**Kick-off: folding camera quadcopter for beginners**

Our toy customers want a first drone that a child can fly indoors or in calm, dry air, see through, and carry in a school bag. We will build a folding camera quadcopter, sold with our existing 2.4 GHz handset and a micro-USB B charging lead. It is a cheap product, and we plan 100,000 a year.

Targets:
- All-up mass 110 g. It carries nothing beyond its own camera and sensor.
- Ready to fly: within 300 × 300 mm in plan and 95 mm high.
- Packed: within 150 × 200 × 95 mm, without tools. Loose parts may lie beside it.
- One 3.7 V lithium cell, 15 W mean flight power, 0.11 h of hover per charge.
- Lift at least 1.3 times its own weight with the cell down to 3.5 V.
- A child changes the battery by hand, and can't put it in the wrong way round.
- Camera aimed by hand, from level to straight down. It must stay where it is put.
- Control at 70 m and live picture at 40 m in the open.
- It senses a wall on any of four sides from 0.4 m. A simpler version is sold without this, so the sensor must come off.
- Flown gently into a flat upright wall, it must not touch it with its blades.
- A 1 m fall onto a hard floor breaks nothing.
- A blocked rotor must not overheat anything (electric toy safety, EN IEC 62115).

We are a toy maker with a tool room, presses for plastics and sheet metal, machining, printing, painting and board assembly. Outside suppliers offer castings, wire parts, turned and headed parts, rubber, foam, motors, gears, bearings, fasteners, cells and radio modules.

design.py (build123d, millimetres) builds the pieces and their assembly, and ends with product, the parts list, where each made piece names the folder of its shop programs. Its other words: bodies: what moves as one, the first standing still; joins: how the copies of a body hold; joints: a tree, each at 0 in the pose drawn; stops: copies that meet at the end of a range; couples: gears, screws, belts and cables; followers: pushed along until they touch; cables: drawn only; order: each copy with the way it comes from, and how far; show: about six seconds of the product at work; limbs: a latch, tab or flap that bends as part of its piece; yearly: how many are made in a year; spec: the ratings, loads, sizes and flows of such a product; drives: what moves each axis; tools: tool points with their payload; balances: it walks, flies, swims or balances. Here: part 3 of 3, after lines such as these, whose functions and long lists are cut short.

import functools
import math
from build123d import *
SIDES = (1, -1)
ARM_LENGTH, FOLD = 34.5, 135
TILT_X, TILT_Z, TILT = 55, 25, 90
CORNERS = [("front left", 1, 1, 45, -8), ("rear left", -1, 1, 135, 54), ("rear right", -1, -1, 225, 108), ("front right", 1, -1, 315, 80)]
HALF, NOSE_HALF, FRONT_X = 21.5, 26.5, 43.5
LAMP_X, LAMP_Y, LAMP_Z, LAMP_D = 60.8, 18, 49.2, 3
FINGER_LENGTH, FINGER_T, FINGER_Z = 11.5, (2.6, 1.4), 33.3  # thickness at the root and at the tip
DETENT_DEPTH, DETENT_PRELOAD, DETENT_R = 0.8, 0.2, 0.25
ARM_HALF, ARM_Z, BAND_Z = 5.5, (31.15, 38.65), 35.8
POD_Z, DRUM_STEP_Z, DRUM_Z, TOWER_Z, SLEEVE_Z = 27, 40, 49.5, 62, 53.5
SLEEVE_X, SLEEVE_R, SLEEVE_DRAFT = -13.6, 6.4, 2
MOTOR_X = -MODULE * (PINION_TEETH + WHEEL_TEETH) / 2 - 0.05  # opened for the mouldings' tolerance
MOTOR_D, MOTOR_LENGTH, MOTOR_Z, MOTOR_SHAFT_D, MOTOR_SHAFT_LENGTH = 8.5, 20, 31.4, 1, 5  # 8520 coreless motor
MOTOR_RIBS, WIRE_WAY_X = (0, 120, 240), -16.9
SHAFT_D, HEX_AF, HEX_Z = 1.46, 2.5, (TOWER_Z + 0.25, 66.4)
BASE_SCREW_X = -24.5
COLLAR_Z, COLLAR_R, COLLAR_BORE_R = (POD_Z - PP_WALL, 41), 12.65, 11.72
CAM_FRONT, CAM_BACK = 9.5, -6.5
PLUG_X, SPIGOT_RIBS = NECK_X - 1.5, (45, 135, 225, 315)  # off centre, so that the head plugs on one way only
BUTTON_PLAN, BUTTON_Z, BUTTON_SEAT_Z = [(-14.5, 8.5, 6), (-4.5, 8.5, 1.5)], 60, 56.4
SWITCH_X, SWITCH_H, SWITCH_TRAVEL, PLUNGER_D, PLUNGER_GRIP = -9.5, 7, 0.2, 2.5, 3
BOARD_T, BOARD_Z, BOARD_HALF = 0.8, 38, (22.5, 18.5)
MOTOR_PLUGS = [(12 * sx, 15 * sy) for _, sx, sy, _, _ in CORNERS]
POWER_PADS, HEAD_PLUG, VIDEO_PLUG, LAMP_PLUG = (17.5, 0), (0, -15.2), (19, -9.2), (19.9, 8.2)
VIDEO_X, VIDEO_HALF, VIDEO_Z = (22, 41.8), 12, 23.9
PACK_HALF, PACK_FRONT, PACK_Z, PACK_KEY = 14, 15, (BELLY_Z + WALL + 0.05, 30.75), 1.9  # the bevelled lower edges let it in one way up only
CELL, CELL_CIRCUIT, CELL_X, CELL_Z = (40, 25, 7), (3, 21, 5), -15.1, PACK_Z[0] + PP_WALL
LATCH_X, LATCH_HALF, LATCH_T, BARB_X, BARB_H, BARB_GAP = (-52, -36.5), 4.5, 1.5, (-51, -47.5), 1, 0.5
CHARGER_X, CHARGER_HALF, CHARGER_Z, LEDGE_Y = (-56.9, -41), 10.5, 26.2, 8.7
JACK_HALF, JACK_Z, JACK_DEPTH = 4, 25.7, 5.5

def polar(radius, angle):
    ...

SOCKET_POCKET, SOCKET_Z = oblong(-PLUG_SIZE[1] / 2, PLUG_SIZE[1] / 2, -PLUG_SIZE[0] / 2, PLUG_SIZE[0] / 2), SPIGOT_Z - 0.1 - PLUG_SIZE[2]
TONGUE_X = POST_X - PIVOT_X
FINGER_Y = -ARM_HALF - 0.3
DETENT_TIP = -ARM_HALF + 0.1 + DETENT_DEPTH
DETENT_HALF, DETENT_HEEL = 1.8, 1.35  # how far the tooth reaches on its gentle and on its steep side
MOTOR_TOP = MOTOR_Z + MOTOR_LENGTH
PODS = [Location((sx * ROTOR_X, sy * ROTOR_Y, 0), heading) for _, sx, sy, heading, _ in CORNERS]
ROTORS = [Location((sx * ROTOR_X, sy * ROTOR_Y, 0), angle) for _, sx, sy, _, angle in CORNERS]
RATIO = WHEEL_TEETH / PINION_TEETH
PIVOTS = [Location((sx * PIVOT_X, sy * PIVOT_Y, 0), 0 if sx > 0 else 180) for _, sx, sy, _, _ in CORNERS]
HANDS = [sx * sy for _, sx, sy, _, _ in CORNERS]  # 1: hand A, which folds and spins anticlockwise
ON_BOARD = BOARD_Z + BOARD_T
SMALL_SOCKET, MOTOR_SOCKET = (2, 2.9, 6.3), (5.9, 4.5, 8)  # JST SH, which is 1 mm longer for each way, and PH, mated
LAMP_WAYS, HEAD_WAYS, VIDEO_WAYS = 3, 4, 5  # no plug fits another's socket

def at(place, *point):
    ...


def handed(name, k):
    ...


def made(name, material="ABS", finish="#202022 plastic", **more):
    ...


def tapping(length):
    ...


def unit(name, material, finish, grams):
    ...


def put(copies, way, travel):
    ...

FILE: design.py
def copies(name, count):
    return [f"{name}-{n + 1}" for n in range(count)]


UP, DOWN, AHEAD, ASTERN = [0, 0, 1], [0, 0, -1], [1, 0, 0], [-1, 0, 0]
MOTOR_RATED, MOTOR_PEAK, MOTOR_RPM, GEAR_EFFICIENCY = 0.0009, 0.00125, 51000, 0.9  # N m at 1.5 A and at 2 A
MOTOR, SWITCH = "coreless DC motor 8520, 3.7 V, 51000 rpm, with leads", "tactile switch TL3305, 4.5 x 4.5 x 7, 1.6 N"
GUARD_PULL, LATCH_LIFT = 45, 5.2
BOARD_SOCKETS = [*copies("Motor socket", 4), "Signal socket-1", "Video socket-1", "Lamp socket-1"]

pieces = {
    **made("Lower shell", "PP"), **made("Middle frame", "PP"), **made("Upper shell", "PP"), **made("Nose trim", finish="silver paint"), **made("Power button", "PP"),
    **made("Shoulder A"), **made("Shoulder B"), **made("Shoulder plate A"), **made("Shoulder plate B"), **made("Arm"), **made("Pod base", "PP"),
    **made("Guard", "PP"), **made("Propeller A", "PP"), **made("Propeller B", "PP"), **made("Spur wheel", "acetal (POM)", "white plastic"),
    **made("Rotor shaft", "cold-heading steel C10C", "nickel", threads=[{"male": False, "d": 1.6, "pitch": 0.35, "from": [0, 0, HEX_Z[1]], "to": [0, 0, HEX_Z[1] - 2.6]}]),
    **made("Camera yoke"), **made("Drum cap"), **made("Camera front", "PP", set=True), **made("Camera back", "PP"), **made("Lens window", "PC", "clear"),
    **made("Head base", "PP"), **made("Head cover", "PP"), **made("Head lens", "PC", "#3a3038 plastic"), **made("Head prism", "PC", "#3a3038 plastic"), **made("Battery tray", "PP"), **made("Battery lid", "PP"),
    **made("Flight board", "FR4", "green"), **made("Head board", "FR4", "green"), **made("Charger board", "FR4", "green"), **made("Barometer foam", "foam", "dark grey foam"),
    **made("Cell pad", "foam", "dark grey foam"),
    "Body screw": tapping(6), "Pivot screw": tapping(6), "Yoke screw": tapping(6), "Pod screw": tapping(5), "Video screw": tapping(5), "Board screw": tapping(5),
    "Camera screw": tapping(5), "Head screw": tapping(6), "Nose screw": tapping(5),
    "Shaft clip": {**unit("DIN 6799 E-clip 1.2", "spring steel", "blackened steel", 0.01), "flexible": True},
    "Propeller screw": {"bought": "ISO7045 M1.6x3", "finish": "blackened steel"},  # with a locking patch; the shaft's hexagon carries the torque
    "Lamp": {"bought": "LED 3", "finish": "clear"}, "Friction ring": {"bought": "ORING 4x1"},
    "Bush": unit("oiled sintered bronze bush 1.5 x 3 x 2", "sintered bronze", "bronze", 0.07),
    "Motor can": unit(MOTOR, "steel", "nickel", 3.9), "Motor rotor": unit(MOTOR, "copper", "copper", 0.9),
    "Pinion": unit("push-on acetal pinion, module 0.3, 13 teeth, for a 1 mm shaft", "acetal (POM)", "white plastic", 0.05),
    "Camera module": unit("720p CMOS camera module 6 x 6 on a flex, 2.8 V", "plastic", "black plastic", 0.4),
    "Video board": unit("2.4 GHz Wi-Fi video module 3.7 V 0.9 W", "FR4", "#1c4f8c plastic", 1.8),
    "Motor socket": unit("JST PH 2-way socket with plug, 2 A", "PA6", "white plastic", 0.15),
    **{name: unit(f"JST SH {ways}-way socket with plug, 1 A", "PA6", "white plastic", 0.02 * ways)
       for name, ways in (("Signal socket", HEAD_WAYS), ("Video socket", VIDEO_WAYS), ("Lamp socket", LAMP_WAYS))},
    "Switch body": unit(SWITCH, "plastic", "steel", 0.12), "Switch plunger": unit(SWITCH, "plastic", "black plastic", 0.03),
    "Head socket": unit("4-way panel socket with barbs, 2 mm pitch, with lead", "PA6", "black plastic", 0.2), "Head plug": unit("4-way stacking header, 2 mm pitch", "PA6", "black plastic", 0.2),
    "Battery plug": unit("2-pole blade battery plug, 10 A, with leads", "PA6", "black plastic", 0.5), "Battery socket": unit("2-pole blade battery socket, 10 A", "PA6", "black plastic", 0.4),
    "Cell": unit("lithium polymer cell 702540, 3.7 V 550 mAh 25C, with protection circuit and thermistor", "aluminium foil", "aluminium", 14),
}

bodies = {
    "body": ["Lower shell-1"],
    "camera": ["Camera front-1", "Camera back-1", "Camera module-1", "Lens window-1", *copies("Camera screw", 2)],
    "button": ["Power button-1", "Switch plunger-1"],
    "battery": ["Battery tray-1", "Battery lid-1", "Cell-1", "Cell pad-1", "Charger board-1", "Battery socket-1"],
}
joints = [
    {"name": "camera tilt", "type": "hinge", "on": "body", "moves": "camera", "at": [TILT_X, 0, TILT_Z], "axis": [0, 1, 0], "range": [0, TILT], "holds_by": ["Friction ring-1", "Camera front-1"]},
    {"name": "button", "type": "slide", "on": "body", "moves": "button", "at": [SWITCH_X, 0, BUTTON_Z], "axis": DOWN, "range": [0, SWITCH_TRAVEL], "holds_by": ["Switch plunger-1", "Switch body-1"]},
    {"name": "battery", "type": "slide", "on": "body", "moves": "battery", "at": [0, 0, JACK_Z], "axis": ASTERN, "range": [0, 75], "comes_out": True, "after": {"battery latch": LATCH_LIFT},
     "holds_by": ["Battery tray-1", "Lower shell-1"]},
]
limbs = [{"name": "battery latch", "of": "Battery tray-1", "box": [[LATCH_X[0] - 0.3, -LATCH_HALF - 0.3, PACK_Z[0] - 2], [LATCH_X[1], LATCH_HALF + 0.3, PACK_Z[0] + 2]],
          "at": [LATCH_X[1], 0, PACK_Z[0] + LATCH_T / 2], "axis": [0, 1, 0], "range": [0, LATCH_LIFT]}]
stops = [{"joint": "camera tilt", "at": 0, "between": ["Camera back-1", "Camera yoke-1"]}, {"joint": "camera tilt", "at": TILT, "between": ["Camera front-1", "Camera yoke-1"]},
         {"joint": "button", "at": SWITCH_TRAVEL, "between": ["Switch plunger-1", "Switch body-1"]},
         {"joint": "battery", "at": 0, "between": ["Battery tray-1", "Lower shell-1"]}]
joins = [
    *[[c, "Nose trim-1", "glue"] for c in copies("Lamp", 2)], *[[c, "Camera yoke-1", "glue"] for c in copies("Drum cap", 2)], *[[c, "Head cover-1", "press"] for c in [*copies("Head lens", 2), "Head prism-1"]],
    *[[c, "Flight board-1", "solder"] for c in [*BOARD_SOCKETS, "Switch body-1"]],
    ["Barometer foam-1", "Flight board-1", "glue"], ["Camera front-1", "Lens window-1", "stake"], ["Camera module-1", "Camera front-1", "press"],
    ["Head socket-1", "Upper shell-1", "press"], ["Head plug-1", "Head board-1", "solder"], ["Battery lid-1", "Battery tray-1", "weld"],
    ["Head base-1", "Upper shell-1", "press"], ["Head plug-1", "Head socket-1", "press"],  # crush ribs and sprung contacts: the head pulls off by hand
    ["Cell pad-1", "Cell-1", "glue"], ["Nose trim-1", "Middle frame-1", "press"], ["Power button-1", "Switch plunger-1", "press"],
]
couples, drives, followers, limb_groups = [], [], [], []

for k, (corner, sx, sy, heading, angle) in enumerate(CORNERS):
    n, pod, hand = k + 1, PODS[k], HANDS[k]
    arm_body, fold, spin, motor, guard_on, click = (f"{corner} {word}" for word in ("arm", "fold", "rotor", "motor", "guard", "detent"))
    shoulder, plate, propeller = handed("Shoulder", k), handed("Shoulder plate", k), handed("Propeller", k)
    bodies[arm_body] = [f"Arm-{n}", f"Pod base-{n}", f"Pod screw-{n}", f"Bush-{n}", f"Bush-{n + 4}", f"Motor can-{n}"]
    bodies[spin] = [f"Rotor shaft-{n}", f"Spur wheel-{n}", f"Shaft clip-{n}", propeller, f"Propeller screw-{n}"]
    bodies[motor] = [f"Motor rotor-{n}", f"Pinion-{n}"]
    bodies[guard_on] = [f"Guard-{n}"]
    stowed = {f"{name} rotor": (x * y * (h - a) + 20) % 180 for name, x, y, h, a in CORNERS} | {f"{c[0]} guard": GUARD_PULL for c in CORNERS}
    joints += [
        {"name": fold, "type": "hinge", "on": "body", "moves": arm_body, "at": at(PIVOTS[k], 0, 0, ARM_Z[0]), "axis": [0, 0, hand], "range": [0, FOLD], "after": stowed, "holds_by": [click, f"Arm-{n}"]},
        {"name": spin, "type": "hinge", "on": arm_body, "moves": spin, "at": at(pod, 0, 0, TOWER_Z), "axis": [0, 0, hand]},
        {"name": motor, "type": "hinge", "on": arm_body, "moves": motor, "at": at(pod, MOTOR_X, 0, MOTOR_Z), "axis": [0, 0, hand]},
        {"name": guard_on, "type": "slide", "on": arm_body, "moves": guard_on, "at": at(pod, 0, 0, COLLAR_Z[0]), "axis": DOWN, "range": [0, GUARD_PULL], "comes_out": True, "lifted": True,
         "holds_by": [f"Guard-{n}", f"Arm-{n}"]},
    ]
    reach = sorted(hand * y for y in (FINGER_Y - FINGER_T[0] - 0.3, DETENT_TIP + DETENT_PRELOAD + 0.1))
    limbs.append({"name": click, "of": plate, "box": [[-FINGER_LENGTH + 0.15, reach[0], FINGER_Z - 0.3], [DETENT_HALF + 0.3, reach[1], ARM_Z[1] + 0.3]],
                  "at": at(PIVOTS[k], -FINGER_LENGTH, hand * (FINGER_Y - FINGER_T[0] / 2), BAND_Z), "axis": [0, 0, -hand], "range": [0, 5.5]})
    followers.append({"joint": click, "between": [click, f"Arm-{n}"], "toward": -1})
    for s, side in zip(SIDES, ("first", "second")):  # the collar's two ends spring apart
        jaw = sorted((s * (SLEEVE_R - 0.5), s * (COLLAR_R + 0.5)))
        limbs.append({"name": f"{corner} {side} jaw", "of": f"Guard-{n}", "box": [[-COLLAR_R, jaw[0], COLLAR_Z[0] - 0.3], [0, jaw[1], COLLAR_Z[1] + 0.3]],
                      "at": at(pod, 0, s * (COLLAR_R + COLLAR_BORE_R) / 2, DRUM_STEP_Z), "axis": [0, 0, -s], "range": [0, 9.5]})
        followers.append({"joint": f"{corner} {side} jaw", "between": [f"{corner} {side} jaw", f"Arm-{n}", f"Pod base-{n}"], "toward": -1})
    stops += [{"joint": guard_on, "at": 0, "between": [f"Guard-{n}", f"Pod base-{n}"]}, {"joint": fold, "at": 0, "between": [f"Arm-{n}", shoulder]}, {"joint": fold, "at": FOLD, "between": [f"Arm-{n}", plate]}]
    couples.append({"follows": motor, "drive": spin, "ratio": -RATIO, "between": [f"Pinion-{n}", f"Spur wheel-{n}"]})
    drives.append({"joint": spin, "by": [f"Motor can-{n}", f"Motor rotor-{n}"], "rated": round(MOTOR_RATED * RATIO * GEAR_EFFICIENCY, 4),
                   "peak": round(MOTOR_PEAK * RATIO * GEAR_EFFICIENCY, 4), "speed": MOTOR_RPM * 6 / RATIO})
    joins += [[f"Bush-{n}", f"Arm-{n}", "press"], [f"Bush-{n + 4}", f"Arm-{n}", "press"], [f"Motor can-{n}", f"Arm-{n}", "press"],
              [f"Pinion-{n}", f"Motor rotor-{n}", "press"], [f"Spur wheel-{n}", f"Rotor shaft-{n}", "press"], [f"Shaft clip-{n}", f"Rotor shaft-{n}", "clamp"],
              [f"Pod base-{n}", f"Arm-{n}", "snap"], [plate, shoulder, "press"], [shoulder, "Lower shell-1", "press"]]
    limb_groups += [
        {"group": f"motor {n}", "steps": [{"put": [f"Motor can-{n}", f"Motor rotor-{n}"]}, put(f"Pinion-{n}", DOWN, 6)]},
        {"group": f"limb {n}", "steps": [
            {"put": [f"Arm-{n}"]}, put(f"Bush-{n}", DOWN, 12), put(f"Bush-{n + 4}", UP, 5), put(f"@motor {n}", DOWN, 28), put(f"Rotor shaft-{n}", UP, 40), put(f"Spur wheel-{n}", DOWN, 10),
            put(f"Shaft clip-{n}", at(Rot(ROTORS[k].orientation), -1, 0, 0), 25), put(f"Pod base-{n}", DOWN, 14), put(f"Pod screw-{n}", DOWN, 12), put(shoulder, UP, 45), put(plate, DOWN, 15), put(f"Pivot screw-{n}", DOWN, 12)]}]

order = [
    *limb_groups,
    {"group": "lens", "steps": [{"put": ["Camera front-1"]}, put("Camera module-1", ASTERN, 15), put("Lens window-1", AHEAD, 5)]},
    {"group": "yoke", "steps": [
        {"put": ["Camera yoke-1"]}, put("Drum cap-1", [0, 1, 0], 5), put("Drum cap-2", [0, -1, 0], 5),
        {"put": ["Friction ring-1"], "path": [[0, -5, 0], [15, 0, 0]]}, {"put": ["Friction ring-2"], "path": [[0, 5, 0], [15, 0, 0]]},
        put("Camera back-1", ASTERN, 20), put("@lens", AHEAD, 20), put(copies("Camera screw", 2), ASTERN, 20)]},
    {"group": "flight board", "steps": [
        {"put": ["Flight board-1"]}, put(BOARD_SOCKETS, UP, 12), put(["Switch body-1", "Switch plunger-1"], UP, 12), put("Barometer foam-1", UP, 12)]},
    {"group": "trim", "steps": [{"put": ["Nose trim-1"]}, put(copies("Lamp", 2), ASTERN, 10)]},
    {"group": "frame", "steps": [
        {"put": ["Middle frame-1"]}, put("@yoke", DOWN, 15), put(copies("Yoke screw", 2), DOWN, 30), put("@flight board", UP, 15), put(copies("Board screw", 2), UP, 15),
        put("Power button-1", UP, 8), put("@trim", UP, 12)]},
    {"group": "roof", "steps": [{"put": ["Upper shell-1"]}, put("Head socket-1", UP, 12)]},
    {"group": "head board", "steps": [{"put": ["Head board-1"]}, put("Head plug-1", DOWN, 5)]},
    {"group": "head", "steps": [
        {"put": ["Head base-1"]}, put("@head board", UP, 22), put("Head cover-1", UP, 12), put(copies("Head screw", 2), DOWN, 22),
        put("Head lens-1", AHEAD, 4), put("Head lens-2", ASTERN, 4), put("Head prism-1", UP, 4)]},
    {"group": "pack", "steps": [{"put": ["Battery tray-1"]}, put("Cell-1", UP, 12), put("Cell pad-1", UP, 12), put(["Charger board-1", "Battery socket-1"], UP, 12), put("Battery lid-1", UP, 5)]},
    {"put": ["Lower shell-1"]}, put(["Video board-1", "Battery plug-1"], UP, 25), put("Video screw-1", UP, 25), put("@frame", UP, 35),
    put([f"@limb {n}" for n in range(1, 5)], UP, 60), put("@roof", UP, 25), put(copies("Body screw", 4), DOWN, 35), put(copies("Nose screw", 2), DOWN, 30),
    put([handed("Propeller", k) for k in range(4)], UP, 12), put(copies("Propeller screw", 4), UP, 8), put(copies("Guard", 4), DOWN, 55), put("@head", UP, 12), put("@pack", ASTERN, 75),
]

# Supply and wiring
# VBAT: the cell, 3.7 V, 4.5 A in hover and 8.5 A at full throttle, through its protection circuit, the blade connector and a soldered 22 AWG pair to the flight board.
#   Motors: on low-side CSD16301Q2 switches (5 A, 20 A in a pulse) with flyback diodes, by a pair of leads through each hinge to a PH socket (2 A).
#     Worked out at 3.5 V, each rotor reaches 7,400 rpm and lifts 47 g on 1.8 A; hover takes 6,000 rpm and 3.1 mN m.
#     Blocked, a winding of 0.56 ohm would draw 6.6 A: a 10 milliohm shunt under each switch is read in every pulse through an INA185A2 (gain 50: 1 V at 2 A), the current is held to 2 A,
#     and a motor that stays at that limit on a third of the voltage for 0.2 s stops all four.
#   Lamps: 2 x 10 mA, switched by a fifth MOSFET, by two anode leads and a common return on a three-way plug.
# VSW: VBAT behind the power latch, which the button sets and the controller holds; 0.35 A, and nothing when off.
#   Video board: 0.25 A and a serial line, by a five-core lead with two grounds and a five-way plug; it feeds the camera module through the flex.
# +3V0: MCP1700 on VSW, 100 mA: controller, radio, inertial sensor, barometer, and the infrared head (supply, SELECT, ECHO, ground) by a four-core lead and a four-way plug.
# 5 V: micro-USB on the pack's charger board, 0.25 A into the cell.
# Stop: the button takes all four gates low through the timer's break input, without the program, and a watchdog reset drops the latch. The handset, a sagging cell,
#   a crash or a lost link stops the motors too; pulling the pack cuts everything. There are no brakes or encoders.
cables = []


def lead(d, colour, *runs):
    """A cable through runs of (body, place, side, [(x, y, z, direction), ...]); side -1 mirrors a run in y."""
    through = [[body, at(place, x, side * y, z), at(Rot(place.orientation), dx, side * dy, dz)] for body, place, side, points in runs for x, y, z, (dx, dy, dz) in points]
    cables.append({"d": d, "finish": f"{colour} plastic", "through": through})


HERE = Location()
for k, (corner, sx, sy, _, _) in enumerate(CORNERS):
    way = WIRE_WAY_X
    for s, colour in zip(SIDES, ("white", "black") if HANDS[k] > 0 else ("blue", "red")):  # the plus lead, white or red, goes to pin 1 of its socket
        y, z, pin = 0.8 * s, 33.35 + 0.45 * s, abs(MOTOR_PLUGS[k][0]) + s
        in_pod = [(MOTOR_X - 1.3, y, MOTOR_TOP + 0.1, (-1, 0, 0.6)), (way + 2, y, MOTOR_TOP + 0.6, ASTERN), (way, y, MOTOR_TOP - 1.6, DOWN), (way, y, 39, DOWN), (-20.6, -2.4 + y / 2, z + 1.2, (-1, -0.55, -0.45)),
                  (BASE_SCREW_X, -3.55, z, ASTERN), (-ARM_LENGTH, -3.8, z - 0.9, ASTERN)]
        in_shoulder = [(-3, -9, z - 1.4, (-0.5, -1, 0)), (-5, -17, z + 1, (-0.3, -1, 0.4)), (-9.5, -21, z + 4, ASTERN), (-13.5, -19, z + 4.5, (-0.6, 1, 0)), (-17.5, -16.3, z + 4, ASTERN),
                       (-22, -20, z + 2, (-0.4, -1, -0.3)), (TONGUE_X - 5.8, -28, z + 1, (0, -1, 0))]  # the loop pays out the 10 mm that folding takes
        in_body = [(26.5, 14.5, z + 4.5, (-0.4, -0.7, 1)), (22, 12.6 + s / 2, 48 + s / 2, (-0.8, 0.3, 1)), (pin + 3.5, 14.6 + s / 3, 50.5 + s / 2, ASTERN), (pin, abs(MOTOR_PLUGS[k][1]), ON_BOARD + MOTOR_SOCKET[2], DOWN)]
        lead(0.7, colour, (f"{corner} arm", PODS[k], HANDS[k], in_pod), ("body", PIVOTS[k], HANDS[k], in_shoulder), ("body", Rot(PIVOTS[k].orientation), HANDS[k], in_body))
cell_top, jack_back = CELL_Z + CELL[2], PACK_FRONT + JACK_DEPTH
# Both of the pack's pairs start on the cell's protection board: the thick one lies in a loop on the cell, the thin one along the cell's rounded edges
circuit_x, circuit_half, circuit_top = CELL_X + CELL[0] / 2 + CELL_CIRCUIT[0], CELL_CIRCUIT[1] / 2, CELL_Z + 1 + CELL_CIRCUIT[2]
loop_r, loop_z, edge_y, edge_z = 4.9, cell_top + 1.3, CELL[1] / 2 + 0.2, cell_top - 0.2
pack_loop = [(polar(loop_r, a)[0] - 1, polar(loop_r, a)[1] + loop_r + 2, loop_z, (*polar(1, a + 90), 0)) for a in range(90, 271, 30)]
for s, colour in zip(SIDES, ("red", "black")):
    lead(1.6, colour, ("body", HERE, s, [(jack_back, 2, 28.6, AHEAD), (25.5, 2.1, 34.5, UP), (27.3, 2.3, 43, UP), (22.4, 2.3, 48, ASTERN), (POWER_PADS[0], 2.3, 43, DOWN), (POWER_PADS[0], 2.3, ON_BOARD, DOWN)]))
    lead(1.6, colour, ("battery", HERE, s, [(circuit_x - 0.6, circuit_half - 1, circuit_top, (-1, 0.4, 1.7)), (circuit_x - 5, circuit_half + 0.6, loop_z + 0.1, (-1, 0.3, 0)), *pack_loop,
                                            (PACK_FRONT - JACK_DEPTH, 2, loop_z, AHEAD)]))
    lead(0.6, colour, ("battery", HERE, s, [(circuit_x - 0.5, circuit_half, circuit_top - 0.8, (-0.3, 1, 0.5)), (circuit_x - 4, edge_y, edge_z, ASTERN), (-28, edge_y, edge_z, ASTERN),
                                            (-39, 6.5, cell_top + 2.3, (-1, -0.8, 0)), (CHARGER_X[1] - 2.5, 3, CHARGER_Z + BOARD_T, DOWN)]))
anode, cathode = LAMP_Y + 1.2, LAMP_Y - 1.2
for way, wire, terminal, midway in ((1, "red", anode, 13), (0, "black", cathode, 11), (-1, "red", -anode, -7)):
    pin = LAMP_PLUG[1] + way
    lead(0.6, wire, ("body", HERE, 1, [(LAMP_X - 4, terminal, LAMP_Z, ASTERN), (42, midway, 51, (-1, -math.copysign(0.5, terminal), 0)), (25, pin, 49.5, ASTERN), (LAMP_PLUG[0], pin, ON_BOARD + SMALL_SOCKET[2], DOWN)]))
lead(0.6, "black", ("body", HERE, 1, [(LAMP_X - 4, -cathode, LAMP_Z, (-1, 1, 0)), (LAMP_X - 9, 0, LAMP_Z, (0, 1, 0)), (LAMP_X - 4, cathode, LAMP_Z, (1, 1, 0))]))  # links the two cathodes
service_loop = [(9, -1.5, 49, (1, -0.4, 0)), (12.5, -5, 51, (0, -1, 0.5)), (7, -7.5, 53, (-1, 0.2, 0)), (-9.5, -4, 52, ASTERN), (-20, -3.5, 52.5, ASTERN), (-25, -7.5, 53, (0, -1, 0)),
                (-20, -11.5, 53, AHEAD), (-6, -12.5, 52.5, (1, -0.3, -0.2))]  # the head's lead is plugged in with the roof laid beside the body
lead(1.2, "grey", ("body", HERE, 1, [(PLUG_X, 0, SOCKET_Z, DOWN), *service_loop, (*HEAD_PLUG, ON_BOARD + SMALL_SOCKET[2], DOWN)]))
lead(1.3, "grey", ("body", HERE, 1, [(28, -8, VIDEO_Z + BOARD_T, UP), (28, -8, 44.5, UP), (23.5, VIDEO_PLUG[1], 49.3, ASTERN), (*VIDEO_PLUG, ON_BOARD + SMALL_SOCKET[2], DOWN)]))
lead(0.3, "orange", ("camera", HERE, 1, [(TILT_X + 1, 0, TILT_Z + 3, (-1, 0, 0.4)), (TILT_X + CAM_BACK, 0, TILT_Z + 4.1, ASTERN)]),
     ("body", HERE, 1, [(FRONT_X - 1, 0, 30.2, ASTERN), (37.5, 0, 35, UP), (34, 0, 38.5, ASTERN), (30.5, 0, 33, DOWN), (VIDEO_X[1] - 4, 0, VIDEO_Z + BOARD_T + 1.2, (1, 0, -0.8))]))
ANTENNA = (-20.8, 8)  # two quarter-wave wires, for the radio and for Wi-Fi
lead(0.6, "white", ("body", HERE, 1, [(*ANTENNA, ON_BOARD, UP), (-25, 8, 42, ASTERN), (-50, 8, 42, ASTERN)]))
lead(0.6, "white", ("body", HERE, 1, [(33, 9, VIDEO_Z + BOARD_T, UP), (29, 10, 28.5, (-1, 0.3, 0)), (18, 16, 28, (-1, 0.4, 0)), (4, 18, 27, ASTERN)]))

product = {
    "name": "Folding camera quadcopter", "yearly": 100000, "balances": True,
    "pieces": pieces, "bodies": bodies, "joins": joins, "joints": joints, "limbs": limbs, "stops": stops, "couples": couples, "followers": followers, "drives": drives,
    "cables": cables, "order": order,
    "tools": [{"on": "Camera front-1", "at": [TILT_X + CAM_FRONT, 0, TILT_Z], "payload_kg": 0}],
    "show": [
        {"move": {f"{c[0]} fold": 26 for c in CORNERS}, "seconds": 0.7},  # as far as the arms fold with their guards on
        {"move": {f"{c[0]} fold": 0 for c in CORNERS}, "seconds": 0.7},
        {"move": {"camera tilt": TILT}, "seconds": 0.8},
        {"move": {"camera tilt": 15}, "seconds": 0.7},
        {"move": {"button": SWITCH_TRAVEL}, "seconds": 0.2},
        {"move": {"button": 0}, "light": True, "seconds": 0.2},
        {"move": {f"{c[0]} rotor": 3600 for c in CORNERS}, "seconds": 3, "steady": True},
    ],
    "spec": {"grams": 110, "volts": 3.7, "watts": 15, "run_hours": 0.11},
}
